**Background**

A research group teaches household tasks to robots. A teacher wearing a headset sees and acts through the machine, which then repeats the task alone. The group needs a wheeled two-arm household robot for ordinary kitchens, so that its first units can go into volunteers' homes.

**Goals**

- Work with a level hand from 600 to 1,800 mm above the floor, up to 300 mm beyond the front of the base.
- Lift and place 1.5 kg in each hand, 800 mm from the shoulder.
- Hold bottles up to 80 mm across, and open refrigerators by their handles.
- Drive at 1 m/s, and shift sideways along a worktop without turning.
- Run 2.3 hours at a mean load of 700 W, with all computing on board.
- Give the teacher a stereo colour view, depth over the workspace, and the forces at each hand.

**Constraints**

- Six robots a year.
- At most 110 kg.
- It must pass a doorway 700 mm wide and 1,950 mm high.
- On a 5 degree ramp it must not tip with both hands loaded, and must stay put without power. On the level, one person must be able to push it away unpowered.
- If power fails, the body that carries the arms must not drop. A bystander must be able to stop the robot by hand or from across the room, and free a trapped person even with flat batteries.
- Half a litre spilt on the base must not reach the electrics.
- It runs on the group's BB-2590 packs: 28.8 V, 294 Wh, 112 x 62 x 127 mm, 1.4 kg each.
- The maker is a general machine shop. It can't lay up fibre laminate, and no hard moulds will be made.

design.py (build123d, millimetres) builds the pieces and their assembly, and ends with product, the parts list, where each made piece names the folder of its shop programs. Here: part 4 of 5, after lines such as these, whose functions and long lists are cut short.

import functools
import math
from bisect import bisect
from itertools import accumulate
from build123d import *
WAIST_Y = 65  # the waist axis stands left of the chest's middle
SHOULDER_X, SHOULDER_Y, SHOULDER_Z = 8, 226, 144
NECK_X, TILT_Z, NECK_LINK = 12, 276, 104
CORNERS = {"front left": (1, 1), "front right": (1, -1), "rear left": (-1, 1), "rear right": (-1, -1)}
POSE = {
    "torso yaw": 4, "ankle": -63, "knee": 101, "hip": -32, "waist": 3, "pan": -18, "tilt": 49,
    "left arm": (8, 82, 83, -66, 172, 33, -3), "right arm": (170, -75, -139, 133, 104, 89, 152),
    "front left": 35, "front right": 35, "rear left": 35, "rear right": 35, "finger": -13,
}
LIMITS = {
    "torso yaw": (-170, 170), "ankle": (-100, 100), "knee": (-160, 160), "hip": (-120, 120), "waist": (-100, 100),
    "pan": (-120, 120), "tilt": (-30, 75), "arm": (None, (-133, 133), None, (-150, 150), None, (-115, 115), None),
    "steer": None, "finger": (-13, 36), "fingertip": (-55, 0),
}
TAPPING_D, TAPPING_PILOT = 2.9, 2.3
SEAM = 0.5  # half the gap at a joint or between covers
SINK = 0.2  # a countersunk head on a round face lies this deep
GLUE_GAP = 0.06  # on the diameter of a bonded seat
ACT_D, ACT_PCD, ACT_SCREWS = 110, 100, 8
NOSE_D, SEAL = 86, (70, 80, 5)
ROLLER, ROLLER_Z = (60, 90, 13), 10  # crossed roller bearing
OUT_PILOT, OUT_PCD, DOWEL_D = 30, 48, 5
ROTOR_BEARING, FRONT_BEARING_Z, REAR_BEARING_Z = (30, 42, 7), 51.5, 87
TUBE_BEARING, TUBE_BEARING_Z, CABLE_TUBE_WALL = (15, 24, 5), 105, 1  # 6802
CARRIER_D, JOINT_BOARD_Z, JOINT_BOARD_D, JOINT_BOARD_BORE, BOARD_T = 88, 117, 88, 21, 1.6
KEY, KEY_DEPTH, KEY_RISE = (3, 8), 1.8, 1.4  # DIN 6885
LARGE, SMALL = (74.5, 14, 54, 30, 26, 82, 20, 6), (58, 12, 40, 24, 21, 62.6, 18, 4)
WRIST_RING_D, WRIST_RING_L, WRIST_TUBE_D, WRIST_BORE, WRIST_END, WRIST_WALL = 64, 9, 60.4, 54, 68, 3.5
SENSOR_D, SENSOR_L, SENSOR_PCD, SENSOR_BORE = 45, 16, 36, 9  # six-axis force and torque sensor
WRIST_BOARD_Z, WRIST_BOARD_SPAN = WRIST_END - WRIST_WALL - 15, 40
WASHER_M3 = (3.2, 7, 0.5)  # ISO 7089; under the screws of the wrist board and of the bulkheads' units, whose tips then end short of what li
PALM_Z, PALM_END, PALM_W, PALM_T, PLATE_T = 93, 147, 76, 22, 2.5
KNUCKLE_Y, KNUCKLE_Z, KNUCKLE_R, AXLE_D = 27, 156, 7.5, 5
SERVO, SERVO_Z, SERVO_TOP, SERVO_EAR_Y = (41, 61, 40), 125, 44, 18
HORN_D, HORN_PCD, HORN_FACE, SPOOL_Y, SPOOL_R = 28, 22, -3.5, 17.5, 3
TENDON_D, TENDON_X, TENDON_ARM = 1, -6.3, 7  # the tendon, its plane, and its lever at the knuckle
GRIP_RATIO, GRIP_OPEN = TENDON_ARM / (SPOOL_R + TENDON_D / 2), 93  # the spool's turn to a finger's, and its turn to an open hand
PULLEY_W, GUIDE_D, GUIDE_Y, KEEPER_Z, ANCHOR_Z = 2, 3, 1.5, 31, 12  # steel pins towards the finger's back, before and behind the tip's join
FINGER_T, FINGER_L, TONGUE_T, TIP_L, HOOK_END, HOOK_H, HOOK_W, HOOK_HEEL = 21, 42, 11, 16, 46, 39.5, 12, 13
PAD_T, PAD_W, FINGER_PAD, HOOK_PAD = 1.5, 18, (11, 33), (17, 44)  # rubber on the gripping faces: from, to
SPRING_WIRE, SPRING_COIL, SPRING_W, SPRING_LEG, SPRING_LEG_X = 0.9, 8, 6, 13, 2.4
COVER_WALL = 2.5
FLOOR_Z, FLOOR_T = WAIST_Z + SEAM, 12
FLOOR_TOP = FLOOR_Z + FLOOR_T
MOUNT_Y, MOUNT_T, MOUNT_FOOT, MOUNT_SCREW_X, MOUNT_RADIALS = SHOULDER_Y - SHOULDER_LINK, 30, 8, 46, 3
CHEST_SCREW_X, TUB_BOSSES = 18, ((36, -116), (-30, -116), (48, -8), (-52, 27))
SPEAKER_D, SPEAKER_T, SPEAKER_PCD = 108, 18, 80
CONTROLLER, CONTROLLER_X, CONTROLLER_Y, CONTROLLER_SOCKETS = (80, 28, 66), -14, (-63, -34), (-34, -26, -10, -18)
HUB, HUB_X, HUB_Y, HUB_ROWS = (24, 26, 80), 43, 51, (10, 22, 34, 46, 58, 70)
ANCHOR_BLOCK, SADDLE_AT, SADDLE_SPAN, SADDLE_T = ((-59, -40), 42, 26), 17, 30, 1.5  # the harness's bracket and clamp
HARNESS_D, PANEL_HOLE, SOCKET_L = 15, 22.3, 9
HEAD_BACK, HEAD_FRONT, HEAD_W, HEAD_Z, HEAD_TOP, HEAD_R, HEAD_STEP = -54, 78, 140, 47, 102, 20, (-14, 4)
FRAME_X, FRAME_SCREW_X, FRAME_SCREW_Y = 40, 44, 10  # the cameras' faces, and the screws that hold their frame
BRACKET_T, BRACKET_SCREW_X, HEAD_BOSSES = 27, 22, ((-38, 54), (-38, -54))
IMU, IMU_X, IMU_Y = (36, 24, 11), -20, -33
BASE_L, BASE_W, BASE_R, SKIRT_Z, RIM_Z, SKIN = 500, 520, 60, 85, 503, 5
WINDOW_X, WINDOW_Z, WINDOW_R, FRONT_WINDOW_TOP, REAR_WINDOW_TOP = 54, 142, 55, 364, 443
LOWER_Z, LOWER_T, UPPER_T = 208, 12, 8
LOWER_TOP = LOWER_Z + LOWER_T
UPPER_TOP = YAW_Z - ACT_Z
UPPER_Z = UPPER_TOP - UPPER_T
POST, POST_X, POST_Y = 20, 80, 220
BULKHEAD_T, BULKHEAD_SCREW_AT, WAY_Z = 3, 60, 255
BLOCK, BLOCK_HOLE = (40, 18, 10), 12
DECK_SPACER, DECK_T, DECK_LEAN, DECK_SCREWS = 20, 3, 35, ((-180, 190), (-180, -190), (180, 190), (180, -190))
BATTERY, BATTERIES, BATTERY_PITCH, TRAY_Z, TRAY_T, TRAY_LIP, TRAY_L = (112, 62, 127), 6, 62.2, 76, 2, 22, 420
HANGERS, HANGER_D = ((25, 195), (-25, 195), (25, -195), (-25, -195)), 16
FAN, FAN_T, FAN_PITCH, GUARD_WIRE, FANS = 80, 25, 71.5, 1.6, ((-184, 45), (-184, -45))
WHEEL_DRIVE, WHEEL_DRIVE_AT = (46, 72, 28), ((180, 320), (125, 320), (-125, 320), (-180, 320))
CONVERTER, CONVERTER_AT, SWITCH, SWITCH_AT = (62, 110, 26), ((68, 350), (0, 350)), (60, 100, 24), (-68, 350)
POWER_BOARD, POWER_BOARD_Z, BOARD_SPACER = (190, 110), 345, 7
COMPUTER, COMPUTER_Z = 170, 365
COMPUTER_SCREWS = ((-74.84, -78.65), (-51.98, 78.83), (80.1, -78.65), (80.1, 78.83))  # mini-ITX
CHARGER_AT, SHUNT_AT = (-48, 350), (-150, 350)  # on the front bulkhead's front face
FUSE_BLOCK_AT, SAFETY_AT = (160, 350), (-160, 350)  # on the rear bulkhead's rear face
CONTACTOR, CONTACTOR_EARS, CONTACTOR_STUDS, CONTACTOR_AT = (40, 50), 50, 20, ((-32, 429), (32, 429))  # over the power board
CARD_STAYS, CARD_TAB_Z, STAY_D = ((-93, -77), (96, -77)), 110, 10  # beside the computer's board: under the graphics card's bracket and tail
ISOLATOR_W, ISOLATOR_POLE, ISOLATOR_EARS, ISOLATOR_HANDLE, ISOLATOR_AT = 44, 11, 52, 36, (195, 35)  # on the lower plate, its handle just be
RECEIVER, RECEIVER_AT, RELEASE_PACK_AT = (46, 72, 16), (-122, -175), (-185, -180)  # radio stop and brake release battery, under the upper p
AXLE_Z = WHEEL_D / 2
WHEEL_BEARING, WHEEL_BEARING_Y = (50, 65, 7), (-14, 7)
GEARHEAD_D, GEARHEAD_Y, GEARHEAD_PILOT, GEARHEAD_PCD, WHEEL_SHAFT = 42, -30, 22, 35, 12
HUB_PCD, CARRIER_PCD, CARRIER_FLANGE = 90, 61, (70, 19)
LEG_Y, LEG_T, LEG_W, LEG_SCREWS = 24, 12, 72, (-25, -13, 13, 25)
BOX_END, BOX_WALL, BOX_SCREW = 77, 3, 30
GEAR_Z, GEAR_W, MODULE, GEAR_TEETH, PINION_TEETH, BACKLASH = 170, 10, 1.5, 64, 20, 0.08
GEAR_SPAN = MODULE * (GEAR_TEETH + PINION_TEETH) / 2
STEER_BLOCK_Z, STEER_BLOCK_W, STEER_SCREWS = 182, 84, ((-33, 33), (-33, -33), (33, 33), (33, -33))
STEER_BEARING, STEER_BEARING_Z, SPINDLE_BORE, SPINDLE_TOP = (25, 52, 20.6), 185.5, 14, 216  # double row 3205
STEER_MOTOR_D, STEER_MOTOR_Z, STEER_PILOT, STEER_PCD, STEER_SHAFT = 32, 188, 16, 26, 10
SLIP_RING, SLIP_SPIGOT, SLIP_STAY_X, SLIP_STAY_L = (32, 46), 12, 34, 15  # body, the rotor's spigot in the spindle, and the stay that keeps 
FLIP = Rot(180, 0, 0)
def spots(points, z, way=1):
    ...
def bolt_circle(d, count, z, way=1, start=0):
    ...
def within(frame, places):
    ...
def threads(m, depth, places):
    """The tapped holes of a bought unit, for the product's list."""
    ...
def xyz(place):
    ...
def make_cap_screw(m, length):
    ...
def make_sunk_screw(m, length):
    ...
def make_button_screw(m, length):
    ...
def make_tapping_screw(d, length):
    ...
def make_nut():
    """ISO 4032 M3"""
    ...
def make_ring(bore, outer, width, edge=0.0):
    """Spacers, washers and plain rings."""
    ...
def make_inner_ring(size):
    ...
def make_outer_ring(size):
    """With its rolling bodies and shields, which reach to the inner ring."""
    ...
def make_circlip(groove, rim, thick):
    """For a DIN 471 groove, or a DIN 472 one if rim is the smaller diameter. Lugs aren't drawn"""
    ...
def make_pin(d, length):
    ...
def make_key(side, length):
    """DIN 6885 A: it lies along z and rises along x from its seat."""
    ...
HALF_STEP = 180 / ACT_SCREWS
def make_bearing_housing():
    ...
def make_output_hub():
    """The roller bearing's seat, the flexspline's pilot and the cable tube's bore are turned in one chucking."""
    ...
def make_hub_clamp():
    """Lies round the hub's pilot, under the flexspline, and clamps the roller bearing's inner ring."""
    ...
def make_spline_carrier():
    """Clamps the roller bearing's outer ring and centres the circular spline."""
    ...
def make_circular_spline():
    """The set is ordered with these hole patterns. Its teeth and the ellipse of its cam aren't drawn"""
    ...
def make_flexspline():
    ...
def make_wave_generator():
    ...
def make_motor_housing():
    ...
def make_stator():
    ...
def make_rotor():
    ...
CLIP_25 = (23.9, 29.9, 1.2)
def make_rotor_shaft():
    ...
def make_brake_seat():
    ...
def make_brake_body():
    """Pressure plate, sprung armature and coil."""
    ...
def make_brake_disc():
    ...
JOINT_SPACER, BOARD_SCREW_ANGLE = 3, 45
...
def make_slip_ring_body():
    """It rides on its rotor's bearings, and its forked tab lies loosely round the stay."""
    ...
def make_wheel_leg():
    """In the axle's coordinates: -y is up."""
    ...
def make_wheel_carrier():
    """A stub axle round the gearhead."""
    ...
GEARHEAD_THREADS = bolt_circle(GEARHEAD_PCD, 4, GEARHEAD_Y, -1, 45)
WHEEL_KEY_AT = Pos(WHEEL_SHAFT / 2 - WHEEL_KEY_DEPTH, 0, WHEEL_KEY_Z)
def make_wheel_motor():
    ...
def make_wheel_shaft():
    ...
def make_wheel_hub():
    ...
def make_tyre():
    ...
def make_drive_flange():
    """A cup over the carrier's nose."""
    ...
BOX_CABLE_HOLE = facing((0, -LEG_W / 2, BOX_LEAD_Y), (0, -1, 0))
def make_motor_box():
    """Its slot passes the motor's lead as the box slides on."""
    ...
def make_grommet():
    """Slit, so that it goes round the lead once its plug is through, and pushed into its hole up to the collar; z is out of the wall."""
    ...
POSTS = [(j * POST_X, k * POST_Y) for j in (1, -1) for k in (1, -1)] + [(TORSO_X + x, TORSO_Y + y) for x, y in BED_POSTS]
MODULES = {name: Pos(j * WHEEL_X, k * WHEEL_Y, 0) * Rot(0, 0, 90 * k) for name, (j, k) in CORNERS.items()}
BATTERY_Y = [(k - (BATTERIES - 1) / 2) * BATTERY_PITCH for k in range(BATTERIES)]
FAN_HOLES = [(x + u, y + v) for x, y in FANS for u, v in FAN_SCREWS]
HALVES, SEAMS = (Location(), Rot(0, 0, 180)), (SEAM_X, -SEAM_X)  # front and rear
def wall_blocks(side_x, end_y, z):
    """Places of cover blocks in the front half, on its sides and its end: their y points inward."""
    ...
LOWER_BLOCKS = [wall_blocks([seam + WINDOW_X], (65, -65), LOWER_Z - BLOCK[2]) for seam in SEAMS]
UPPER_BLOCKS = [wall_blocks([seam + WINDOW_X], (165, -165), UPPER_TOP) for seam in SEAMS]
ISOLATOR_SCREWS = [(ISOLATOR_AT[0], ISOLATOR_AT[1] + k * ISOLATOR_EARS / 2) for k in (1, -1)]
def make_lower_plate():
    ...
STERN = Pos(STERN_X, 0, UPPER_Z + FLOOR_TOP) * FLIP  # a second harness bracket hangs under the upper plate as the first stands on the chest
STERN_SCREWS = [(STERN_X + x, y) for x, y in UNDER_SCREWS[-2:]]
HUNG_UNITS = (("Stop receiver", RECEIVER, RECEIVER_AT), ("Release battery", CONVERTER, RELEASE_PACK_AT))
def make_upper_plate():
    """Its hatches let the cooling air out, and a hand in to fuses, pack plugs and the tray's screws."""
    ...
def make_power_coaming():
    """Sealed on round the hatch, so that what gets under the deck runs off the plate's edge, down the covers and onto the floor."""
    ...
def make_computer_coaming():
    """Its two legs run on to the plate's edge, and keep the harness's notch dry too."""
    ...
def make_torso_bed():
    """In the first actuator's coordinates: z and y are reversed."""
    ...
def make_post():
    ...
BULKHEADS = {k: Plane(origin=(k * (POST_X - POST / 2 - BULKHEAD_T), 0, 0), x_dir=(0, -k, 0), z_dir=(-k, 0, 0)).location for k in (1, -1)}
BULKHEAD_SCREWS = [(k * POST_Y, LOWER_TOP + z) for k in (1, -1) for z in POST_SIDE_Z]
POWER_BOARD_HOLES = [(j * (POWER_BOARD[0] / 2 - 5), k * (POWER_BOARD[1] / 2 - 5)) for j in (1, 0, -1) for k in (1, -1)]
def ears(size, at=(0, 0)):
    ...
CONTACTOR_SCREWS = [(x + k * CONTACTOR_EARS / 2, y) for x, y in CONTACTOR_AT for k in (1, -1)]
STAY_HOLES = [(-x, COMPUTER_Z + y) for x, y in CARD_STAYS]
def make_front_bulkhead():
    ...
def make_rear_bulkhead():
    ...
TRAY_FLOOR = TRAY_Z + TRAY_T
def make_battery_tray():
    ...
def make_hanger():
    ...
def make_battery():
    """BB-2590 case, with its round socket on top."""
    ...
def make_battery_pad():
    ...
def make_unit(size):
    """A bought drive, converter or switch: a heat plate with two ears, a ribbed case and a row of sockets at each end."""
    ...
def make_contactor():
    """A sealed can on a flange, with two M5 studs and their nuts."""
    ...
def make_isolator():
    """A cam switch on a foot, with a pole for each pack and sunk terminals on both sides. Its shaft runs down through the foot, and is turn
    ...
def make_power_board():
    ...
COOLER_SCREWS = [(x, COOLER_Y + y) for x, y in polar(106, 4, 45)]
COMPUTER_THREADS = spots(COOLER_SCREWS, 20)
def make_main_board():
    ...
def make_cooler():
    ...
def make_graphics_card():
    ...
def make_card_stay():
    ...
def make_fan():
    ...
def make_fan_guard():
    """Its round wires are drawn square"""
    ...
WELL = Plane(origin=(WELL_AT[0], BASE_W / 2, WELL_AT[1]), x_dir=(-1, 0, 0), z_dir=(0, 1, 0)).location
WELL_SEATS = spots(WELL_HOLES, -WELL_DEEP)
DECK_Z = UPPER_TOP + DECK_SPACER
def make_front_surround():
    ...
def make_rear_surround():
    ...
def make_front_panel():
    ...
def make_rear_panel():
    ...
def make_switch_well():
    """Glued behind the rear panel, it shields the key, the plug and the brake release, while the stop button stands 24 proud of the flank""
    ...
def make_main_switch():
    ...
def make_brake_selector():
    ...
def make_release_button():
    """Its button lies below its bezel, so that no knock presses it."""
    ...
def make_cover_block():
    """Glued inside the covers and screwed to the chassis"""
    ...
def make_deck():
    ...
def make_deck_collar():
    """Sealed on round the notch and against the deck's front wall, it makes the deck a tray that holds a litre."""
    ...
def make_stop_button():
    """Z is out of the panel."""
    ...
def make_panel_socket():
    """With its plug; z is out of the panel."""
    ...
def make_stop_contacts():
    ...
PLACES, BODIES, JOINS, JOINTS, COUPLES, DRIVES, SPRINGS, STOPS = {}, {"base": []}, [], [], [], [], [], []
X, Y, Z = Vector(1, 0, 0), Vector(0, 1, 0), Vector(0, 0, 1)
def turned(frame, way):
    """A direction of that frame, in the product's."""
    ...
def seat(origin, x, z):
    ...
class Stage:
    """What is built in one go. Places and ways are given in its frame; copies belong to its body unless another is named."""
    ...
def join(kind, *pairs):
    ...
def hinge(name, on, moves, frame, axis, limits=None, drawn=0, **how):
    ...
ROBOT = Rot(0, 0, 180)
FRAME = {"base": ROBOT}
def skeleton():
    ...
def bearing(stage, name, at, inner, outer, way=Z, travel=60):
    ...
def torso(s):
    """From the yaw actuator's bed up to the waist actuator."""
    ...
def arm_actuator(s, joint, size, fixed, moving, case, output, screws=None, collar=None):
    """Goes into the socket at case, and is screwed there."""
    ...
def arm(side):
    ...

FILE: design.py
def wrist(side):
    s = Stage(f"{side} wrist", f"{side} hand", FRAME[f"{side} hand"])
    s.put("Wrist adapter")
    s.put("Force sensor", Z, 20)
    s.screws("Cap screw M3x8", bolt_circle(SENSOR_PCD, 3, WRIST_END - WRIST_WALL, -1), travel=80)
    s.several("Spacer 3x15", spots(WRIST_BOARD_HOLES, WRIST_BOARD_Z), -Z, 70)
    s.put("Wrist board", -Z, 60, Pos(0, 0, WRIST_BOARD_Z))
    washer_z = WRIST_BOARD_Z - BOARD_T - WASHER_M3[2]
    s.several("Washer M3", spots(WRIST_BOARD_HOLES, washer_z), -Z, 60)
    s.screws("Cap screw M3x20", spots(WRIST_BOARD_HOLES, washer_z, -1), travel=75)
    s.put("Wrist sleeve", Z, 85)
    s.screws("Button screw M3x5", WRIST_SLEEVE_SCREWS)
    s.put("Tool plate", Z, 20)
    s.screws("Countersunk screw M3x14", bolt_circle(SENSOR_PCD, 3, PALM_Z - SINK, start=60), travel=30)
    return s


def finger_frame(side, k):
    return FRAME[f"{side} hand"] * Rot(0, 0, 90 - 90 * k) * Pos(0, KNUCKLE_Y, KNUCKLE_Z)


def gripper(side):
    hand, spool, top = f"{side} hand", f"{side} spool", PALM_T / 2 + PLATE_T
    s = Stage(f"{side} gripper", hand, FRAME[hand])
    plate = s.put("Lower palm plate")
    join("press", (s.put("Spool bush", -X, 15, seat((-top, SPOOL_Y, SERVO_Z), Y, X)), plate))
    palm = s.put("Palm", X, 30)
    join("glue", (s.put("Dowel pin 5x16", -X, 25, seat((-top, *TENDON_POST), Y, X)), palm))
    shaft = seat((SERVO_LOW, SPOOL_Y, SERVO_Z), Y, X)
    hinge(f"{side} grip", hand, spool, s.frame * shaft, Z, [GRIP_RATIO * v for v in LIMITS["finger"]], GRIP_RATIO * POSE["finger"])
    for k, which in ((1, "a"), (-1, "b")):
        finger, tip, root = f"{side} finger {which}", f"{side} fingertip {which}", finger_frame(side, k)
        f = Stage(finger, finger, root * Rot(-POSE["finger"], 0, 0))
        FRAME[finger] = FRAME[tip] = f.frame
        second = Pos(0, 0, FINGER_L)
        bone = f.put("Finger")
        tip_spring = f.put("Fingertip spring", -Y, 20, second)
        nail = f.put("Fingertip", Z, 30, second, tip)
        pin = f.put("Dowel pin 5x20", X, 30, second * seat((-10, 0, 0), Y, X))
        keeper = f.put("Dowel pin 3x20", X, 30, seat((-10, GUIDE_Y, KEEPER_Z), Y, X))
        anchor = f.put("Dowel pin 3x20", X, 30, second * seat((-10, GUIDE_Y, ANCHOR_Z), Y, X), tip)
        claw = f.put("Left hook" if k > 0 else "Right hook", -Y, 20, second, tip)
        f.screws("Tapping screw 2.9x9.5", within(second, HOOK_SCREWS), tip)
        pads = f.put("Finger pad", -Y, 10, seat((0, -KNUCKLE_R, 0), X, -Y)), f.put("Hook pad", -Y, 10, second * seat((0, -HOOK_W / 2 - PAD_T * (k < 0), 0), k * X, -k * Y), tip)
        root_spring = f.put("Finger spring", -Y, 20, f.local(root), hand)
        f.put("Tendon pulley", -Z, 20, seat((k * TENDON_X - PULLEY_W / 2, 0, 0), Y, X), hand)
        f.put("Finger axle", X, 30, seat((-PALM_T / 2, 0, 0), Y, X), hand)
        s.take(f, X, 40)
        join("glue", (pin, bone), (keeper, bone), (anchor, nail), *zip(pads, (bone, claw)))
        hinge(finger, hand, finger, root, -X, LIMITS["finger"], POSE["finger"])
        hinge(tip, finger, tip, f.frame * second, -X, LIMITS["fingertip"], after={f"{side} grip": GRIP_OPEN})
        COUPLES.append({"follows": finger, "drive": f"{side} grip", "ratio": 1 / GRIP_RATIO, "cable": True})
        STOPS.append({"joint": tip, "at": 0, "between": [nail, bone]})
        leg = lambda frame, way: xyz(frame * Pos(-SPRING_LEG_X * way, SPRING_COIL / 2, way * SPRING_LEG))
        SPRINGS.append({"copy": root_spring, "from": [hand, leg(root, -1)], "to": [finger, leg(f.frame, 1)]})
        SPRINGS.append({"copy": tip_spring, "from": [finger, leg(f.frame * second, -1)], "to": [tip, leg(f.frame * second, 1)]})
    s.several("Palm stay", across(-PALM_T / 2, STAYS), X, 30)
    s.put("Upper palm plate", X, 60)
    s.screws("Button screw M3x30", across(top, PALM_SCREWS + KNUCKLES + STAYS), travel=70)
    s.several("Nut M3", across(-top, PALM_SCREWS + KNUCKLES + STAYS, -1), -X, 40)
    servo = Stage(f"{side} servo", hand, s.frame)
    halves = servo.unit([("Gripper servo", hand, Location()), ("Gripper servo shaft", spool, shaft)])
    servo.put("Spool", -X, 20, shaft, spool)
    servo.screws("Cap screw M2.5x5", within(shaft, bolt_circle(HORN_PCD, 4, HORN_FACE - 2, -1, 45)), spool, 25)
    s.take(servo, X, 60)
    s.screws("Cap screw M2.5x6", across(top + 3.5, SERVO_SCREWS), travel=40)
    # At the servo's rated 1.5 N m each tendon has 214 N, and each finger presses with 34 N at the tool point or 16 N at the hook's end; at a friction of 0.8 the pads hold 54 or 26 N
    # The tendon's lever is 7 at the knuckle and 3 on the tip's pivot: the knuckle closes at 11 N and the tip at 17, and a pinch on the hooks' last 14 mm leaves the tips straight
    DRIVES.append({"joint": f"{side} grip", "by": halves, "rated": 1.5, "peak": 6, "speed": 300})
    return s


def head():
    s = Stage("head", "head", FRAME["head"])
    s.put("Head floor")
    s.put("Head bracket", -Z, 20, seat((0, 0, 0), X, -Y))
    s.screws("Tapping screw 2.9x13", spots(BRACKET_SCREWS, HEAD_FLOOR_TOP))
    s.put("Inertial unit", Z, 20, Pos(IMU_X, IMU_Y, HEAD_FLOOR_TOP))
    s.screws("Button screw M3x6", spots(IMU_SCREWS, HEAD_FLOOR_TOP + 3), travel=20)
    eyes = Stage("stereo pair", "head", s.frame)
    eyes.put("Camera frame")
    eyes.several("Colour camera", [Pos(FRAME_X, y, z) for y, z in LENSES], Z, 20)
    eyes.screws("Countersunk screw M3x12", spots(CAMERA_SCREWS, HEAD_FLOOR_TOP + SINK, -1))
    s.take(eyes, Z, 40)
    s.screws("Countersunk screw M4x12", spots(FRAME_SCREWS, HEAD_Z, -1))
    s.put("Head shell", Z, 70)
    s.screws("Tapping screw 2.9x13", spots(HEAD_BOSSES, HEAD_Z, -1))
    s.several("Fisheye lens", across(FRAME_X, LENSES), X, 55)
    mast = Stage("depth array", "head", s.frame)
    mast.put("Depth bracket")
    s.take(mast, Z, 20)
    s.screws("Countersunk screw M4x16", spots(FRAME_SCREWS, HEAD_TOP + DEPTH_FOOT), travel=80)
    for place in DEPTH_PLACES:
        s.unit([("Depth camera", None, place), ("Depth camera window", None, place)], X, 60)
        s.screws("Cap screw M3x8", within(place, across(-DEPTH_PAD, DEPTH_HOLES, -1)), travel=25)
    return s


def neck():
    shell = FRAME["neck"] * seat((0, 0, 0), -Z, Y)
    stem, bracket = shell * Pos(NECK_LINK, 0, 0) * ROLL_END, FRAME["head"] * seat((0, 0, 0), X, -Y)
    s = Stage("neck", "chest", FRAME["chest"] * Pos(NECK_X, 0, PAN_Z) * FLIP)
    s.put("Neck post")
    arm_actuator(s, "pan", SMALL, "chest", "neck", s.frame, stem, collar=WRIST_RING_D)
    limb = Stage("neck link", "neck", shell)
    printed = limb.put("Neck link")
    for at in map(limb.local, (stem, shell)):
        join("glue", (limb.put("Small collar", turned(at, -Z), 20, at), printed))
    s.take(limb, -Z, 40)
    s.screws("Countersunk screw M3x8", within(s.local(stem), arm_screws(SMALL, SMALL[5] - 2 * SINK)), "neck")
    arm_actuator(s, "tilt", SMALL, "neck", "head", shell, bracket * Rot(0, 0, 45))
    s.take(head(), turned(s.local(bracket), Z), 120)
    s.screws("Countersunk screw M3x8", within(s.local(bracket), BRACKET_RADIALS), "head")
    return s


def chest(robot):
    frame = FRAME["chest"]
    s = Stage("chest", "chest", frame)
    s.put("Chest floor")
    s.take(neck(), Z, 20)
    s.screws("Countersunk screw M4x20", within(Pos(NECK_X, 0, 0), spots(NECK_POST_SCREWS, FLOOR_Z, -1)))
    s.several("USB hub", [Pos(HUB_X, k * HUB_Y, FLOOR_TOP) for k in (1, -1)], X, 90)
    s.put("Harness bracket", -X, 40)
    s.screws("Countersunk screw M4x18", spots(UNDER_SCREWS, FLOOR_Z, -1))
    s.put("Harness clamp", turned(SADDLE, Z), 25, SADDLE)
    s.screws("Button screw M4x8", within(SADDLE, spots(SADDLE_SCREWS, SADDLE_T)), travel=25)
    s.several("Arm controller", [Pos(CONTROLLER_X, y, FLOOR_Z) for y in CONTROLLER_Y], -Z, 20)
    s.screws("Countersunk screw M4x18", spots(CONTROLLER_HOLES, FLOOR_TOP))
    s.put("Chest tub", -Z, 90)
    for place in spots(TUB_BOSSES, FLOOR_TOP):
        s.screws("Tapping screw 2.9x22", [place], travel=105)
    at = robot.local(frame)
    robot.take(s, turned(at, Z), 100)
    robot.screws("Cap screw M6x14", within(at * Pos(0, WAIST_Y, 0), bolt_circle(OUT_PCD, ACT_SCREWS, FLOOR_Z + 5.5, start=HALF_STEP)), "chest", 30)
    for side, k in (("left", 1), ("right", -1)):
        robot.take(arm(side), None, path=[list(Vector(turned(frame, way)) * far) for way, far in ((Z, 5), (k * Y, 150))])
        robot.screws("Cap screw M5x16", within(at, spots([(SHOULDER_X + x, k * (MOUNT_Y - z)) for x, z in MOUNT_SCREWS], FLOOR_TOP + MOUNT_FOOT)), "chest", 110)
    robot.put("Chest front", turned(at, X), 110, at, "chest")
    back = Stage("chest back", "chest", frame)
    back.put("Chest back")
    back.put("Speakerphone", turned(POD, Z), 35, POD)
    back.screws("Button screw M3x8", within(POD, spots(SPEAKER_SCREWS, -SPEAKER_T - COVER_WALL, -1)))
    robot.take(back, turned(at, -X), 110)
    robot.screws("Countersunk screw M3x8", within(at, chest_screws(1) + chest_screws(-1)), "chest")


def wheel_module(name):
    fork, wheel, pinion = f"{name} fork", f"{name} wheel", f"{name} pinion"
    hub = Stage(f"{name} hub", fork, FRAME[fork] * AXLE)
    plate = hub.put("Wheel leg")
    carrier = hub.put("Wheel carrier", -Z, 20)
    hub.screws("Countersunk screw M4x16", bolt_circle(CARRIER_PCD, 4, LEG_OUT))
    motor = hub.unit([("Wheel motor", fork, Location()), ("Wheel motor shaft", wheel, Location())], Z, 90)
    hub.screws("Countersunk screw M3x10", bolt_circle(GEARHEAD_PCD, 4, GEARHEAD_Y - 4, -1, 45), travel=30)
    rim = Stage(f"{name} rim", wheel, hub.frame)
    centre = rim.put("Wheel hub")
    tyre = rim.put("Tyre", Z, 45)
    rings = [bearing(rim, "Wheel bearing", Pos(0, 0, y), fork, wheel, way, 25) for y, way in zip(WHEEL_BEARING_Y, (-Z, Z))]
    hub.take(rim, -Z, 65)
    clip = hub.put("Circlip 50", -Z, 30, Pos(0, 0, WHEEL_BEARING_Y[0] - CLIP_50[2]))
    hub.put("Key 4x4x10", X, 90, WHEEL_KEY_AT, wheel)
    hub.put("Drive flange", -Z, 30, body=wheel)
    hub.screws("Cap screw M4x16", bolt_circle(HUB_PCD, 4, FLANGE_OUT, -1, 45), wheel)
    box = hub.put("Motor box", Z, 50)
    hub.screws("Cap screw M4x45", spots(BOX_SCREWS, BOX_END - 4))
    for place, wall in ((BOX_CABLE_HOLE, box), (Pos(0, AXLE_Z - CABLE_Z, LEG_OUT), plate)):
        join("press", (hub.put("Grommet", turned(place, Z), 12, place), wall))
    leg = Stage(f"{name} leg", fork, FRAME[fork])
    leg.take(hub)
    spindle = leg.put("Steering spindle", Z, 20)
    leg.screws("Countersunk screw M5x20", spots([(x, LEG_Y + LEG_T / 2) for x in LEG_SCREWS], GEAR_Z + GEAR_W), travel=65)

    s = Stage(f"{name} module", "base", ROBOT * MODULES[name])
    turn = s.local(FRAME[fork])
    ratio = GEAR_TEETH / PINION_TEETH
    drive = Pos(GEAR_SPAN, 0, 0)
    geared = drive * Rot(0, 0, 180 / PINION_TEETH - ratio * (POSE[name] - 90 * CORNERS[name][1]))
    housing = s.put("Steering block")
    pair = bearing(s, "Steering bearing", Pos(0, 0, STEER_BEARING_Z), fork, "base", -Z, 35)
    bore_clip = s.put("Circlip 52", -Z, 15, Pos(0, 0, STEER_BEARING_Z - CLIP_52[2]))
    steer = s.unit([("Steering motor", "base", drive), ("Steering motor shaft", pinion, geared)], Z, 50)
    s.screws("Countersunk screw M3x10", within(drive, bolt_circle(STEER_PCD, 4, STEER_BLOCK_Z, -1, 45)), travel=30)
    s.put("Key 3x3x8", turned(geared, X), 140, geared * STEER_KEY, pinion)
    small = s.put("Steering pinion", -Z, 20, geared, pinion)
    s.take(leg, -Z, 60)
    shaft_clip = s.put("Circlip 25", Z, 20, turn * Pos(0, 0, STEER_BEARING_TOP), fork)
    ring = s.put("Steering encoder ring", Z, 20, turn * Pos(0, 0, LOWER_Z + 1), fork)
    s.put("Steering encoder reader", Z, 20)
    s.screws("Cap screw M3x12", spots(READER_SCREWS, LOWER_Z + 6))
    s.put("Spacer 3x15", Z, 100, Pos(SLIP_STAY_X, 0, LOWER_Z))
    s.screws("Cap screw M3x25", spots([(SLIP_STAY_X, 0)], LOWER_Z + SLIP_STAY_L), travel=110)
    slip_ring = s.unit([("Slip ring body", "base", Location()), ("Slip ring rotor", fork, turn)], Z, 100)

    join("press", *((r[1], centre) for r in rings), (pair[1], housing), (pair[0], spindle))
    join("glue", (tyre, centre), (ring, spindle), (slip_ring[1], spindle), (small, steer[1]))
    join("snap", (clip, carrier), (bore_clip, housing), (shaft_clip, spindle))
    hinge(pinion, "base", pinion, s.frame * drive, Z)
    COUPLES.append({"follows": pinion, "drive": f"{name} steer", "ratio": -ratio, "between": [small, spindle]})
    DRIVES.append({"joint": f"{name} steer", "by": steer, "rated": 6, "peak": 9, "speed": 180})
    # The four brakes give 140 N at the tyres: that holds the robot on a ramp of 5 degrees, and one person can still push it away without power
    DRIVES.append({"joint": wheel, "by": motor, "rated": 7.5, "peak": 11, "speed": 900, "brake": True})
    return s


def bulkhead_stage(k):
    s = Stage("front bulkhead" if k > 0 else "rear bulkhead", "base", ROBOT * BULKHEADS[k])
    s.put("Front bulkhead" if k > 0 else "Rear bulkhead")
    units, behind = [("Wheel servo drive", WHEEL_DRIVE, WHEEL_DRIVE_AT)], lambda at: Pos(*at, -BULKHEAD_T) * Rot(0, 180, 0)
    if k > 0:
        board, on, outer = Pos(0, POWER_BOARD_Z, 0), POWER_BOARD_HOLES, (("Charger", CONVERTER, CHARGER_AT), ("Shunt regulator", CONVERTER, SHUNT_AT))
        s.several("Spacer 3x7", within(board, spots(on, 0)), Z, 15)
        s.put("Power board", Z, 15, board * Pos(0, 0, BOARD_SPACER))
        s.several("Contactor", spots(CONTACTOR_AT, 0), Z, 35)
        s.screws("Button screw M3x6", spots(CONTACTOR_SCREWS, 3), travel=100)
    else:
        units += [("Arm converter", CONVERTER, CONVERTER_AT[:1]), ("Computer converter", CONVERTER, CONVERTER_AT[1:]), ("Network switch", SWITCH, [SWITCH_AT])]
        board, on, outer = behind((0, COMPUTER_Z)), COMPUTER_SCREWS, (("Fuse block", SWITCH, FUSE_BLOCK_AT), ("Safety relay", SWITCH, SAFETY_AT))
        s.several("Card stay", within(board, spots(CARD_STAYS, 0)), -Z, 15)
        s.screws("Cap screw M4x12", spots(STAY_HOLES, 0))
        s.several("Spacer 3x7", within(board, spots(on, 0)), -Z, 15)
        s.put("Computer board", -Z, 130, board * Pos(0, 0, BOARD_SPACER))
    s.screws("Cap screw M3x12", within(board, spots(on, BOARD_SPACER + BOARD_T)), travel=130)
    if k < 0:
        for piece, screw, places in (("Processor cooler", "Cap screw M3x8", spots(COOLER_SCREWS, 24)), ("Graphics card", "Button screw M4x8", spots(CARD_STAYS, CARD_TAB_Z + 1))):
            s.put(piece, -Z, 120, board * Pos(0, 0, BOARD_SPACER))
            s.screws(screw, within(board * Pos(0, 0, BOARD_SPACER), places), travel=100)
    for piece, size, at in outer:
        s.put(piece, -Z, 130, behind(at))
        s.several("Washer M3", within(behind(at), spots(ears(size), 3)), -Z, 130)
        s.screws("Button screw M3x6", within(behind(at), spots(ears(size), 3 + WASHER_M3[2])), travel=130)
    for piece, size, where in units:
        holes = [p for at in where for p in ears(size, at)]
        s.several(piece, spots(where, 0), Z, 35)
        s.several("Washer M3", spots(holes, 3), Z, 35)
        s.screws("Button screw M3x6", spots(holes, 3 + WASHER_M3[2]), travel=40)
    return s

def chassis(s):
    plate = s.put("Lower plate")
    s.several("Post", spots(POSTS, LOWER_TOP), Z, 20)
    s.screws("Cap screw M6x25", spots(POSTS, LOWER_Z, -1))
    s.several("Fan guard", spots(FANS, LOWER_Z, -1), -Z, 20)
    s.screws("Button screw M4x6", spots(FAN_HOLES, LOWER_Z - GUARD_WIRE, -1))
    for name, place in MODULES.items():
        s.take(wheel_module(name), -Z, 110)
        s.screws("Cap screw M5x20", within(place, spots(STEER_SCREWS, LOWER_TOP)))
    join("glue", (s.put("Battery pad", -Z, 230), plate))
    tray = Stage("battery tray", "base", ROBOT)
    tray.put("Battery tray")
    tray.several("Hanger", spots(HANGERS, TRAY_FLOOR), Z, 30)
    tray.screws("Cap screw M6x14", spots(HANGERS, TRAY_Z, -1))
    for y in BATTERY_Y:
        tray.put("Battery", Z, 140, Pos(0, y, TRAY_FLOOR))
    s.take(tray, -Z, 220)  # the packs are charged on board; a worn one is changed with the covers off and the tray let down on a block
    s.screws("Cap screw M6x25", spots(HANGERS, LOWER_TOP))
    s.several("Fan", spots(FANS, LOWER_TOP), Z, 40)
    s.screws("Cap screw M4x30", spots(FAN_HOLES, LOWER_TOP + FAN_T))
    s.put("Battery isolator", Z, 140, Pos(*ISOLATOR_AT, LOWER_TOP) * Rot(0, 0, 90))
    s.screws("Button screw M3x8", spots(ISOLATOR_SCREWS, LOWER_TOP + 3), travel=90)
    for k in (1, -1):
        s.take(bulkhead_stage(k), Z, 240)
        s.screws("Cap screw M4x12", within(BULKHEADS[k], spots(BULKHEAD_SCREWS, 0)))
    roof = Stage("upper plate", "base", ROBOT)
    plate = roof.put("Upper plate")
    join("glue", *((roof.put(piece, Z, 20), plate) for piece in ("Power coaming", "Computer coaming")))
    roof.put("Harness bracket", -Z, 20, STERN)
    roof.screws("Cap screw M4x14", spots(STERN_SCREWS, UPPER_TOP), travel=30)
    roof.put("Harness clamp", turned(STERN * SADDLE, Z), 40, STERN * SADDLE)
    roof.screws("Button screw M4x8", within(STERN * SADDLE, spots(SADDLE_SCREWS, SADDLE_T)), travel=45)
    for piece, size, at in HUNG_UNITS:
        roof.put(piece, -Z, 40, Pos(*at, UPPER_Z) * FLIP)
        roof.screws("Button screw M3x8", spots(ears(size, at), UPPER_Z - 3, -1), travel=40)
    s.take(roof, Z, 50)
    s.screws("Cap screw M6x20", spots(POSTS[:4], UPPER_TOP))


def covers(s):
    for half, end, top, lower, upper in zip(HALVES, ("Front", "Rear"), (FRONT_WINDOW_TOP, REAR_WINDOW_TOP), LOWER_BLOCKS, UPPER_BLOCKS):
        c = Stage(f"{end.lower()} cover", "base", ROBOT * half)
        white, black = c.put(f"{end} surround"), c.put(f"{end} panel", X, 220)
        for places, holds in ((lower[:2], (white, black)), (lower[2:], (black,)), (upper, (white,)),
                              (wall_blocks([], (55, -55), top - BLOCK[2] / 2 + SEAM) + wall_blocks([], (0,), WINDOW_Z - BLOCK[2] / 2), (white, black))):
            join("glue", *((lug, sheet) for lug in c.several("Cover block", places, -X, 280) for sheet in holds))
        if end == "Rear":
            well, (stop, *seats) = Stage("switch well", "base", c.frame * WELL), WELL_SEATS
            cup = well.put("Switch well")
            well.put("Stop button", Z, 65, stop)
            well.put("Stop button contacts", -Z, 30, stop)
            for piece, place in zip(("Main switch", "Panel socket", "Brake selector", "Brake release button"), seats):
                well.put(piece, Z, 70, place)
                well.put("Panel socket nut", -Z, 50, place * Pos(0, 0, -SKIN - 3))
            c.take(well, None, path=[list(Vector(turned(c.frame, way)) * far) for way, far in ((-Y, 32), (-X, 280))])
            join("glue", (cup, black))
        s.take(c, turned(half, X), 300)
        s.screws("Cap screw M4x16", [half * b * Pos(0, BLOCK_HOLE, 0) * FLIP for b in lower])
        s.screws("Cap screw M4x16", [half * b * Pos(0, BLOCK_HOLE, BLOCK[2]) for b in upper], travel=50)
    s.several("Spacer 4x20", spots(DECK_SCREWS, UPPER_TOP), Z, 50)
    deck = Stage("deck", "base", ROBOT)
    tray = deck.put("Deck")
    join("glue", (deck.put("Deck collar", Z, 25), tray))
    s.take(deck, None, path=[[0, 0, 10], [0, 3, 0], [0, 0, 11], [BASE_L, 0, 0]])
    s.screws("Button screw M4x30", spots(DECK_SCREWS, DECK_Z + DECK_T), travel=55)


def lay_out():
    skeleton()
    s = Stage("robot", "base", ROBOT)
    chassis(s)
    torso(s)
    chest(s)
    covers(s)
    return s.steps


# ================================================================ the pieces: each with the function that builds it, and what it is
ALU, HARD_ALU, SHEET_ALU, CAST_ALU = "aluminium 6061-T6", "aluminium 7075-T6", "aluminium 5052-H32", "aluminium A356"
BLACK, WHITE, BARE, DARK = "#121214 paint", "#f2f0ec paint", "clear anodised aluminium", "black anodised aluminium"
ARM_BLACK = "#1d191d paint"


def made(build, material, finish, **more):
    return build, {"material": material, "finish": finish, **more}


def bought(build, name, material, finish, grams, **more):
    return build, {"bought": name, "material": material, "finish": finish, "grams": grams, **more}


def bearing_rings(piece, size, name, grams):
    return {f"{piece} inner ring": bought(lambda: make_inner_ring(size), name, "bearing steel", "ground steel", round(0.4 * grams)),
            f"{piece} outer ring": bought(lambda: make_outer_ring(size), name, "bearing steel", "ground steel", round(0.6 * grams))}


def actuator_halves(piece, size, name, grams):
    holes = threads(3, 7, arm_screws(size, size[0]))
    return {f"{piece} case": bought(lambda: make_actuator_case(size), name, "aluminium", "aluminium", round(0.65 * grams), threads=holes),
            f"{piece} output": bought(lambda: make_actuator_output(size), name, "aluminium", "aluminium", round(0.35 * grams), threads=holes)}


def screws(piece, build, standard, finish, *sizes):
    return {f"{piece} M{m}x{length}": (functools.partial(build, m, length), {"bought": f"{standard} M{m}x{length}", "finish": finish}) for m, length in sizes}


REDUCER = "strain wave reducer, flat cup component set 32, 160 to 1, 96 N m, peak 261 N m"
MOTOR = "frameless brushless motor kit, stator 70 x 18, 7 A, 1.25 N m, peak 4 N m, 1270 rpm at 28.8 V, with Hall sensors"
BRAKE = "slim spring-applied brake 2 N m, 24 V, bore 30, 84 x 14"
JOINT_ENCODER = "dual absolute magnetic encoder for hollow joints: multipole nonius rings 56, bore 30, and 26, bore 15, with their reader, 19 and 17 bit, BiSS-C, 5 V"
WHEEL_MOTOR = "brushless planetary gear motor 60 mm, 24 V 150 W, 26 to 1, 7.5 N m, 150 rpm, encoder, spring-applied brake 0.1 N m at the motor, lead with a 12 mm plug"
STEER_MOTOR = "brushless planetary gear motor 32 mm, 24 V 40 W, 66 to 1, 2.25 N m, peak 3.4 N m, 110 rpm, encoder"
STEER_ENCODER = "magnetic encoder ring and reader 38, bore 25, absolute 18 bit"
SERVO_NAME = "smart servo MX-64, 12 V, 200 to 1, 6 N m, RS485"
SLIP = "shaft-end slip ring 32 x 46, spigot 14, 3 x 10 A and 9 x 2 A, 60 V, with a socket at each end"
DEPTH = "depth camera D415, USB 3, 5 V"
SOCKET = "circular panel connector M22 with keyed plug, 19 poles, 60 V 15 A"
PANEL_THREAD = [{"male": True, "d": 22, "pitch": 1, "from": [0, 0, -SOCKET_L], "to": [0, 0, -0.5]}]
STOP = "40 mm mushroom stop button for a 22 mm hole, latching, 2 NC, 60 V 6 A"

PIECES = {
    # chassis
    "Lower plate": made(make_lower_plate, ALU, BARE),
    "Upper plate": made(make_upper_plate, ALU, DARK),
    "Power coaming": made(make_power_coaming, "ABS", "black plastic"),
    "Computer coaming": made(make_computer_coaming, "ABS", "black plastic"),
    "Post": made(make_post, ALU, BARE),
    "Hanger": made(make_hanger, ALU, BARE),
    "Battery tray": made(make_battery_tray, SHEET_ALU, BARE),
    "Battery pad": made(make_battery_pad, "foam", "black foam"),
    "Front bulkhead": made(make_front_bulkhead, ALU, BARE),
    "Rear bulkhead": made(make_rear_bulkhead, ALU, BARE),
    "Torso bed": made(make_torso_bed, ALU, DARK),
    "Power board": made(make_power_board, "FR4", "green"),
    "Battery": bought(make_battery, "lithium-ion battery pack BB-2590, 28.8 V, 294 Wh, with protection circuit and thermistor", "ABS", "#8a7f62 plastic", 1400),
    "Wheel servo drive": bought(lambda: make_unit(WHEEL_DRIVE), "servo drive 10 A, 12 to 60 V, separate 12 V logic supply, EtherCAT, safe torque off, brake output", "aluminium", "gold anodised aluminium", 110),
    "Arm converter": bought(lambda: make_unit(CONVERTER), "DC-DC converter 18 to 75 V in, 24 V 12 A out, remote on and off", "aluminium", DARK, 380),
    "Computer converter": bought(lambda: make_unit(CONVERTER), "DC-DC converter 18 to 75 V in, 12 V 42 A out, remote on and off", "aluminium", DARK, 420),
    "Charger": bought(lambda: make_unit(CONVERTER), "six-channel SMBus smart charger, 48 V in, each channel 33.6 V 2 A with its own limit and thermistor input", "aluminium", DARK, 380),
    "Shunt regulator": bought(lambda: make_unit(CONVERTER), "brake chopper with resistor, set to 35 V, 100 W, 800 W for 2 s", "aluminium", DARK, 350),
    "Contactor": bought(make_contactor, "sealed DC contactor 100 A, breaks 500 A at 48 V, coil 9 to 36 V, with a mirror contact", "PA6-GF30", "black plastic", 190),
    "Safety relay": bought(lambda: make_unit(SWITCH), "two-channel safety relay, 12 V, monitored reset and feedback loop, one instant and two delayed contacts 48 V 6 A", "PA6", "yellow plastic", 180),
    "Fuse block": bought(lambda: make_unit(SWITCH), "blade fuse block with return bar, 8 ways, 32 V 60 A", "PA6", "black plastic", 160),
    "Card stay": made(make_card_stay, ALU, BARE),
    "Network switch": bought(lambda: make_unit(SWITCH), "Ethernet switch, 5 ports, 12 V 3 W", "steel", "dark blue paint", 220),
    "Computer board": bought(make_main_board, "computer board, mini-ITX, 18-core processor, 12 V 200 W", "FR4", "#1f3326 plastic", 850, threads=threads(3, 7, COMPUTER_THREADS)),
    "Processor cooler": bought(make_cooler, "processor cooler with 92 mm fan, 12 V 3 W", "aluminium", "aluminium", 700),
    "Graphics card": bought(make_graphics_card, "short PCIe graphics card with fan, 12 V 150 W", "aluminium", "dark grey plastic", 950),
    "Fan": bought(make_fan, "ball-bearing case fan 80 mm, 12 V 2 W, 64 m3/h", "PBT-GF30", "black plastic", 85),
    "Fan guard": bought(make_fan_guard, "wire finger guard for an 80 mm fan", "steel", "chrome", 14),
    "Main switch": bought(make_main_switch, "key switch for a 22 mm hole, off, on and sprung reset, 60 V 3 A", "brass", "nickel", 45, threads=PANEL_THREAD),
    "Battery isolator": bought(make_isolator, "rotary load-break switch, 6 poles, 48 V DC 25 A, finger-safe terminals, extension shaft, lockable handle", "PA6-GF30", "black plastic", 260),
    "Release battery": bought(lambda: make_unit(CONVERTER), "alkaline battery pack 24 V, 1.2 Ah, with a 2 A fuse", "ABS", "black plastic", 240),
    "Brake selector": bought(make_brake_selector, "rotary switch for a 22 mm hole, off and five ways, 30 V 2 A", "brass", "nickel", 40, threads=PANEL_THREAD),
    "Brake release button": bought(make_release_button, "shrouded momentary push button for a 22 mm hole, 1 NO, 30 V 2 A", "brass", "nickel", 35, threads=PANEL_THREAD),
    "Stop button": bought(make_stop_button, STOP, "pa6", "red plastic", 23, threads=[{"male": True, "d": 22, "pitch": 1.5, "from": [0, 0, -20], "to": [0, 0, -0.5]}]),
    "Stop button contacts": bought(make_stop_contacts, STOP, "pa6", "grey plastic", 32, threads=[{"male": False, "d": 22, "pitch": 1.5, "from": [0, 0, -SKIN], "to": [0, 0, -20]}]),
    "Stop receiver": bought(lambda: make_unit(RECEIVER), "radio emergency stop receiver, 12 V, two safety contacts", "ABS", "black plastic", 60),
    "Panel socket": bought(make_panel_socket, SOCKET, "pa6", "black plastic", 24, threads=PANEL_THREAD),
    "Panel socket nut": bought(lambda: make_ring(22, 26, 3, 0.3), "ring nut M22 x 1", "brass", "nickel", 5, threads=[{"male": False, "d": 22, "pitch": 1, "from": [0, 0, 0], "to": [0, 0, 3]}]),
    # covers of the base
    "Front surround": made(make_front_surround, "ABS", WHITE),
    "Rear surround": made(make_rear_surround, "ABS", WHITE),
    "Front panel": made(make_front_panel, "ABS", "#0c0c0e plastic"),
    "Rear panel": made(make_rear_panel, "ABS", "#0c0c0e plastic"),
    "Cover block": made(make_cover_block, "ABS", "black plastic"),
    "Switch well": made(make_switch_well, "ABS", "black plastic"),
    "Deck": made(make_deck, "PC", "#141216 plastic"),
    "Deck collar": made(make_deck_collar, "resin", BLACK),
    # wheel modules
    "Steering block": made(make_steering_block, ALU, BARE),
    "Steering spindle": made(make_steering_spindle, "steel C45", "blackened steel"),
    "Steering pinion": made(make_steering_pinion, "steel C45", "blackened steel"),
    "Wheel leg": made(make_wheel_leg, ALU, BARE),
    "Wheel carrier": made(make_wheel_carrier, HARD_ALU, "aluminium"),
    "Wheel hub": made(make_wheel_hub, ALU, DARK),
    "Drive flange": made(make_drive_flange, HARD_ALU, "aluminium"),
    "Motor box": made(make_motor_box, ALU, BARE),
    "Tyre": bought(make_tyre, "polyurethane tyre 150 x 36, bore 124", "polyurethane", "#2a2a2c rubber", 240),
    "Grommet": bought(make_grommet, "slit push-in cable grommet for a 14 mm hole, bore 6.5", "rubber EPDM", "black rubber", 1.2),
    "Wheel motor": bought(make_wheel_motor, WHEEL_MOTOR, "steel", "grey steel", 960, threads=threads(3, 7, GEARHEAD_THREADS)),
    "Wheel motor shaft": bought(make_wheel_shaft, WHEEL_MOTOR, "steel", "bright steel", 40),
    "Steering motor": bought(make_steering_motor, STEER_MOTOR, "steel", "grey steel", 440, threads=threads(3, 6, STEER_THREADS)),
    "Steering motor shaft": bought(make_steering_shaft, STEER_MOTOR, "steel", "bright steel", 20),
    "Steering encoder ring": bought(lambda: make_ring(STEER_BEARING[0] + GLUE_GAP, 38, 4, 0.3), STEER_ENCODER, "steel", "black steel", 18),
    "Steering encoder reader": bought(make_steering_reader, STEER_ENCODER, "zinc", "zinc", 10),
    "Slip ring body": bought(make_slip_ring_body, SLIP, "aluminium", DARK, 50),
    "Slip ring rotor": bought(make_slip_ring_rotor, SLIP, "aluminium", "aluminium", 40),
    **bearing_rings("Steering bearing", STEER_BEARING, "double row angular contact ball bearing 3205 2RS, 25 x 52 x 20.6", 180),
    **bearing_rings("Wheel bearing", WHEEL_BEARING, "thin section bearing 50 x 65 x 7, radial, sealed, 6.1 kN", 52),
    # torso actuators
    "Bearing housing": made(make_bearing_housing, HARD_ALU, "aluminium"),
    "Output hub": made(make_output_hub, HARD_ALU, "hard anodised aluminium"),
    "Hub clamp": made(make_hub_clamp, HARD_ALU, "aluminium"),
    "Spline carrier": made(make_spline_carrier, HARD_ALU, "aluminium"),
    "Motor housing": made(make_motor_housing, ALU, "aluminium"),
    "Rotor shaft": made(make_rotor_shaft, "alloy steel 42CrMo4", "bright steel"),
    "Brake seat": made(make_brake_seat, ALU, "aluminium"),
    "Board carrier": made(make_board_carrier, ALU, "aluminium"),
    "Cable tube": made(make_cable_tube, "stainless steel 304", "stainless steel"),
    "Joint board": made(make_joint_board, "FR4", "green"),
    "Circular spline": bought(make_circular_spline, REDUCER, "ductile iron", "grey steel", 270),
    "Flexspline": bought(make_flexspline, REDUCER, "alloy steel", "bright steel", 90),
    "Wave generator": bought(make_wave_generator, REDUCER, "bearing steel", "bright steel", 150),
    "Motor stator": bought(make_stator, MOTOR, "electrical steel", "copper", 270),
    "Motor rotor": bought(make_rotor, MOTOR, "steel", "nickel", 110),
    "Brake body": bought(make_brake_body, BRAKE, "steel", "zinc steel", 330),
    "Brake disc": bought(make_brake_disc, BRAKE, "steel", "black steel", 45),
    "Motor encoder ring": bought(make_motor_ring, JOINT_ENCODER, "steel", "black steel", 22),
    "Output encoder ring": bought(make_output_ring, JOINT_ENCODER, "steel", "black steel", 5),
    "Encoder reader": bought(make_encoder_reader, JOINT_ENCODER, "FR4", "#1f5a36 plastic", 11),
    "Torso servo drive": bought(make_drive_module, "servo drive module 15 A, 12 to 60 V, separate 12 V logic supply, EtherCAT, safe torque off, brake output, 5 V for two encoders", "aluminium", "gold anodised aluminium", 22),
    "Winding relay": bought(make_winding_relay, "circuit board relay 14 x 13 x 10, 24 V coil, closing contact 20 A", "PBT-GF30", "black plastic", 4),
    "Lip seal": bought(lambda: make_ring(*SEAL, 0.6), "shaft seal 70 x 80 x 5, NBR", "rubber NBR", "black rubber", 9),  # drawn as fitted, its lip and rim squeezed
    "Wave spring": bought(lambda: make_ring(38.5, 41.5, 0.5), "wave washer 38.5 x 41.5 for bearing preload, 0.5 fitted, 1.5 free", "spring steel", "blackened steel", 1, flexible=True),  # its waves are drawn flat
    **bearing_rings("Crossed roller", ROLLER, "crossed roller bearing RB 6013, 60 x 90 x 13, 24.3 kN", 300),
    **bearing_rings("Rotor bearing", ROTOR_BEARING, "thin section bearing 30 x 42 x 7, radial, sealed, clearance C3, 2.9 kN", 25),
    **bearing_rings("Tube bearing", TUBE_BEARING, "ball bearing 6802 2RS, 15 x 24 x 5", 8),
    # torso links
    "Yaw spigot": made(make_yaw_spigot, ALU, DARK),
    "Pedestal": made(make_pedestal, CAST_ALU, BLACK),
    "Long elbow": made(make_long_elbow, CAST_ALU, BLACK),
    "Short elbow": made(make_short_elbow, CAST_ALU, BLACK),
    "Trunk": made(make_trunk, CAST_ALU, BLACK),
    "Shin sleeve": made(make_shin_sleeve, ALU, BLACK),
    "Link sleeve": made(make_link_sleeve, ALU, BLACK),
    "Waist cup": made(make_waist_cup, ALU, BLACK),
    "Long cap": made(make_long_cap, "resin", WHITE),
    "Short cap": made(make_short_cap, "resin", WHITE),
    # chest and head
    "Chest floor": made(make_chest_floor, ALU, DARK),
    "Shoulder mount": made(make_shoulder_mount, ALU, DARK),
    "Neck post": made(make_neck_post, ALU, DARK),
    "Chest tub": made(make_chest_tub, "resin", BLACK),
    "Chest front": made(make_chest_front, "resin", WHITE),
    "Chest back": made(make_chest_back, "resin", WHITE),
    "Speakerphone": bought(make_speakerphone, "USB speakerphone with microphones, 5 V 2 W", "ABS", "#1a1a1a plastic", 195, threads=threads(3, 7, spots(SPEAKER_SCREWS, -SPEAKER_T, -1))),
    "Arm controller": bought(make_arm_controller, "arm controller, 24 V, Ethernet to RS485, with an isolated stop input, 18 to 36 V", "aluminium", DARK, 260, threads=threads(4, 8, spots(CONTROLLER_SCREWS, 0))),
    "USB hub": bought(make_usb_hub, "powered USB 3.2 Gen 2 hub, 10 Gbit/s, 4 ports of 5 V 0.9 A, 12 V in", "aluminium", DARK, 75, threads=threads(4, 8, spots(HUB_SCREWS, 0, -1))),
    "Harness bracket": made(make_harness_bracket, ALU, DARK),
    "Harness clamp": bought(make_saddle, "two-hole saddle clamp for a 15 mm cable", "steel", "zinc steel", 9),
    "Neck link": made(make_neck_link, "resin", ARM_BLACK),
    "Head bracket": made(make_head_bracket, "resin", BLACK),
    "Head floor": made(make_head_floor, ALU, WHITE),
    "Head shell": made(make_head_shell, "resin", WHITE),
    "Camera frame": made(make_camera_frame, ALU, DARK),
    "Depth bracket": made(make_depth_bracket, "resin", "#2b2b2b paint"),
    "Colour camera": bought(make_camera, "colour camera, 5 megapixels, USB 3, C-mount", "aluminium", "dark blue paint", 80, threads=[*threads(3, 4.5, CAMERA_THREADS), {"male": False, "d": C_MOUNT, "pitch": 0.794, "from": [0, 0, 0], "to": [-6, 0, 0]}]),
    "Fisheye lens": bought(make_lens, "fisheye lens, C-mount, 146 x 123 degrees", "aluminium", "#18161a plastic", 110, threads=[{"male": True, "d": C_MOUNT, "pitch": 0.794, "from": [0, 0, 0], "to": [0, 0, -4]}]),
    "Inertial unit": bought(make_imu, "inertial measurement unit, USB, 5 V", "aluminium", DARK, 17),
    "Depth camera": bought(make_depth_camera, DEPTH, "aluminium", "aluminium", 66, threads=threads(3, 4, across(0, DEPTH_HOLES, -1))),
    "Depth camera window": bought(make_depth_window, DEPTH, "glass", "#0a0a0a plastic", 6),
    **actuator_halves("Large actuator", LARGE, "strain wave servo actuator K-75, 136 to 1, 24 V, 12 N m, peak 30.5 N m, with driver, torque sensor and slip ring", 570),
    **actuator_halves("Small actuator", SMALL, "strain wave servo actuator K-58, 110 to 1, 24 V, 3.6 N m, peak 7 N m, with driver, torque sensor and slip ring", 360),
    "Shoulder link": made(make_shoulder_link, CAST_ALU, ARM_BLACK),
    "Small collar": made(lambda: make_collar(SMALL), ALU, DARK),
    "Upper arm": made(make_upper_arm, CAST_ALU, ARM_BLACK),
    "Forearm": made(make_forearm, CAST_ALU, ARM_BLACK),
    "Wrist link": made(make_wrist_link, CAST_ALU, ARM_BLACK),
    "Large band": made(lambda: make_band(LARGE), "ABS", "#8d8b8c plastic", flexible=True),
    "Small band": made(lambda: make_band(SMALL), "ABS", "#8d8b8c plastic", flexible=True),
    "Wrist adapter": made(make_wrist_adapter, ALU, "aluminium"),
    "Wrist sleeve": made(make_wrist_sleeve, "resin", BLACK),
    "Tool plate": made(make_tool_plate, ALU, DARK),
    "Force sensor": bought(make_force_sensor, "six-axis force and torque sensor 45 x 16, 290 N, 10 N m", "stainless steel", "stainless steel", 92, threads=threads(3, 6, SENSOR_THREADS)),
    "Wrist board": bought(make_wrist_board, "force sensor interface board, RS485, 24 V in, 12 V 4 A out", "FR4", "#1f5a36 plastic", 22),
    "Palm": made(make_palm, "resin", WHITE),
    "Lower palm plate": made(make_lower_palm_plate, ALU, "#17427f paint"),
    "Upper palm plate": made(make_upper_palm_plate, ALU, "#17427f paint"),
    "Gripper servo": bought(make_servo_case, SERVO_NAME, "PA6-GF30", "#232325 plastic", 129),
    "Gripper servo shaft": bought(make_servo_output, SERVO_NAME, "aluminium", "aluminium", 6, threads=threads(2.5, -0.7 - HORN_FACE, HORN_THREADS)),
    "Spool": made(make_spool, HARD_ALU, "hard anodised aluminium"),
    "Spool bush": bought(make_spool_bush, "flanged plain bearing 8 x 10 x 4, oil-impregnated sintered bronze", "sintered bronze", "bronze", 1),
    "Finger": made(make_finger, "resin", WHITE),
    "Fingertip": made(make_fingertip, "resin", WHITE),
    "Left hook": made(make_left_hook, "PETG", "#161414 plastic"),
    "Right hook": made(make_right_hook, "PETG", "#161414 plastic"),
    "Finger pad": made(make_finger_pad, "rubber NBR", "black rubber"),
    "Hook pad": made(make_hook_pad, "rubber NBR", "black rubber"),
    "Finger spring": bought(lambda: make_finger_spring(POSE["finger"]), "torsion spring 0.9 x 8, 5.5 coils, wound up 95 degrees as fitted", "spring steel", "bright steel", 0.5, flexible=True),
    "Fingertip spring": bought(lambda: make_finger_spring(0), "torsion spring 0.9 x 8, 5.5 coils, wound up 62 degrees as fitted", "spring steel", "bright steel", 0.5, flexible=True),
    "Finger axle": bought(lambda: make_ring(3.2, AXLE_D, PALM_T), "spacer sleeve 5 x 3.2 x 22", "stainless steel", "stainless steel", 2),
    "Palm stay": bought(lambda: make_ring(3.2, AXLE_D, PALM_T), "aluminium spacer M3 x 22, 5 across", "aluminium", "aluminium", 0.7),
    "Tendon pulley": bought(lambda: make_ring(AXLE_D + 0.1, 2 * TENDON_ARM - TENDON_D, PULLEY_W), "precision spacer ring 5.1 x 13 x 2, hardened and polished", "stainless steel", "stainless steel", 1.8),
    # fasteners
    **screws("Cap screw", make_cap_screw, "ISO4762", "blackened steel", (2, 8), (2.5, 5), (2.5, 6), (3, 8), (3, 12), (3, 20), (3, 25), (4, 12), (4, 14), (4, 16), (4, 30), (4, 45), (5, 16), (5, 20), (5, 45), (6, 14), (6, 16), (6, 20), (6, 25), (6, 30)),
    **screws("Countersunk screw", make_sunk_screw, "ISO10642", "blackened steel", (3, 8), (3, 10), (3, 12), (3, 14), (3, 30), (4, 10), (4, 12), (4, 16), (4, 18), (4, 20), (5, 16), (5, 20)),
    **screws("Button screw", make_button_screw, "ISO7380", "stainless steel", (3, 5), (3, 6), (3, 8), (3, 30), (4, 6), (4, 8)),
    **screws("Button screw", make_button_screw, "ISO7380", "blackened steel", (4, 30)),
    **{f"Tapping screw 2.9x{n}": (functools.partial(make_tapping_screw, TAPPING_D, n), {"bought": f"TAPPING 2.9x{n}", "finish": "blackened steel"}) for n in (9.5, 13, 22)},
    "Nut M3": (make_nut, {"bought": "ISO4032 M3", "finish": "stainless steel"}),
    "Washer M3": (lambda: make_ring(*WASHER_M3), {"bought": "ISO7089 M3", "finish": "stainless steel"}),
    **{f"Dowel pin {d}x{n}": (functools.partial(make_pin, d, n), {"bought": f"ISO2338 {d}x{n}"}) for d, n in ((GUIDE_D, 20), (DOWEL_D, 12), (DOWEL_D, 16), (DOWEL_D, 20))},
    **{f"Spacer {m}x{n}": bought(functools.partial(make_ring, m + 0.2, 2 * m, n), f"aluminium spacer M{m} x {n}", "aluminium", "aluminium", round(m * m * n * 0.0062, 1)) for m, n in ((3, JOINT_SPACER), (3, BOARD_SPACER), (3, 15), (4, DECK_SPACER))},
    **{f"Key {a}x{a}x{n}": bought(functools.partial(make_key, a, n), f"shaft key DIN 6885 form A, {a} wide, {n} long", "steel C45", "bright steel", round(a * a * n * 0.0072, 1)) for a, n in (KEY, WHEEL_KEY)},
    "Circlip 25": bought(lambda: make_circlip(*CLIP_25), "shaft circlip DIN 471 25 x 1.2, groove 23.9 x 1.3", "spring steel", "blackened spring steel", 1.8, flexible=True),
    "Circlip 50": bought(lambda: make_circlip(*CLIP_50), "spiral circlip without lugs, 50 x 2, 57 across as fitted, for the DIN 471 groove 47 x 2.15", "spring steel", "blackened spring steel", 10, flexible=True),
    "Circlip 52": bought(lambda: make_circlip(*CLIP_52), "bore circlip DIN 472 52 x 2, groove 55 x 2.15", "spring steel", "blackened spring steel", 8, flexible=True),
    "Thumb screw M4x12": bought(make_thumb_screw, "knurled thumb screw DIN 464 M4 x 12", "steel", "blackened steel", 8, threads=[{"male": True, "d": 4, "pitch": 0.7, "from": [0, 0, 0], "to": [0, 0, -12]}]),
}


def copies(piece):
    shape = PIECES[piece][0]()
    return [shape.moved(place) for place in PLACES[piece]]


def entry(piece):
    said = PIECES[piece][1]
    return said if "bought" in said else {"folder": piece.lower().replace(" ", "_"), **said}


def on(body, frame, *corners):
    return [(body, (frame * Pos(c)).position) for c in corners]

def cable(d, *runs, finish="black rubber", radius=0):
    """Straight runs from corner to corner, each corner rounded to four diameters, or as far as its runs allow."""
    corners = [c for run in runs for c in run]
    legs = [b - a for (_, a), (_, b) in zip(corners, corners[1:])]
    halves = [0, *(math.tan(math.radians(a.get_angle(b)) / 2) + 1e-6 for a, b in zip(legs, legs[1:])), 0]
    room = [leg.length / (halves[k] + halves[k + 1] + 1e-6) for k, leg in enumerate(legs)]
    through = [(*corners[0], legs[0])]
    for k, (body, at) in enumerate(corners[1:-1]):
        reach = halves[k + 1] * min(radius or 4 * d, room[k], room[k + 1])
        a, b = legs[k].normalized(), legs[k + 1].normalized()
        crown = [(body, at + (b - a).normalized() * reach * math.tan(math.atan(halves[k + 1]) / 2), a + b)] * (a.get_angle(b) > 50)
        through += [(body, at - a * reach, a), *crown, (body, at + b * reach, b)]
    through.append((*corners[-1], legs[-1]))
    apart = [p for p, q in zip(through, through[1:]) if (p[1] - q[1]).length > 1] + through[-1:]
    return {"d": d, "finish": finish, "through": [[body, [round(v, 2) for v in at], [round(v, 4) for v in way.normalized()]] for body, at, way in apart]}


def in_base(*corners):
    return on("base", ROBOT, *corners)


BAY_X = POST_X - POST / 2 - BULKHEAD_T  # a bulkhead's inner face
BOARD_X, PLUG_X = BAY_X - BOARD_SPACER - BOARD_T - 1, BAY_X - 14  # where leads end on the power board and on the units
# The power board's plugs and studs, across and up from its middle
BATTERY_PLUGS = [(y, -44) for y in (55, 35, 15, -15, -35, -55)]
DRIVE_PLUGS = {"front left": (-71, 40), "rear left": (-40, 40), "rear right": (40, 40), "front right": (71, 40)}
ARMS_PLUG, SHUNT_PLUG, COMPUTER_PLUG, TORSO_PLUGS = (-13, 40), (13, 40), (-74, -44), ((74, -44), (84, -31))
BUS_PLUG, ENABLE_PLUG, LOGIC_PLUG, SAFETY_PLUG = (-86, 16), (-72, 17), (84, -6), (80, 14)
ARM_STOP_PLUG, RELEASE_PLUG = (89, 28), (91, -23)
STUDS, COIL_PLUGS = ((-42, 2), (42, 16)), ((-58, 17), (60, 15))  # bus and drive rail; the two contactors


def from_board(plug, rise=26):
    return [(BOARD_X - out, -plug[0], POWER_BOARD_Z + plug[1]) for out in (0, rise)]


def unit_socket(k, size, at, end, aside=0, outer=False):
    """A socket at the top (end 1) or bottom of a unit on the front (k 1) or rear bulkhead, after the corner before it."""
    x, y, z = k * (BAY_X + BULKHEAD_T + 14 if outer else PLUG_X), aside - k * at[0], at[1] + end * (size[1] / 2 - 10)
    return [(x, y, z + 30 if end > 0 else WAY_Z), (x, y, z)]
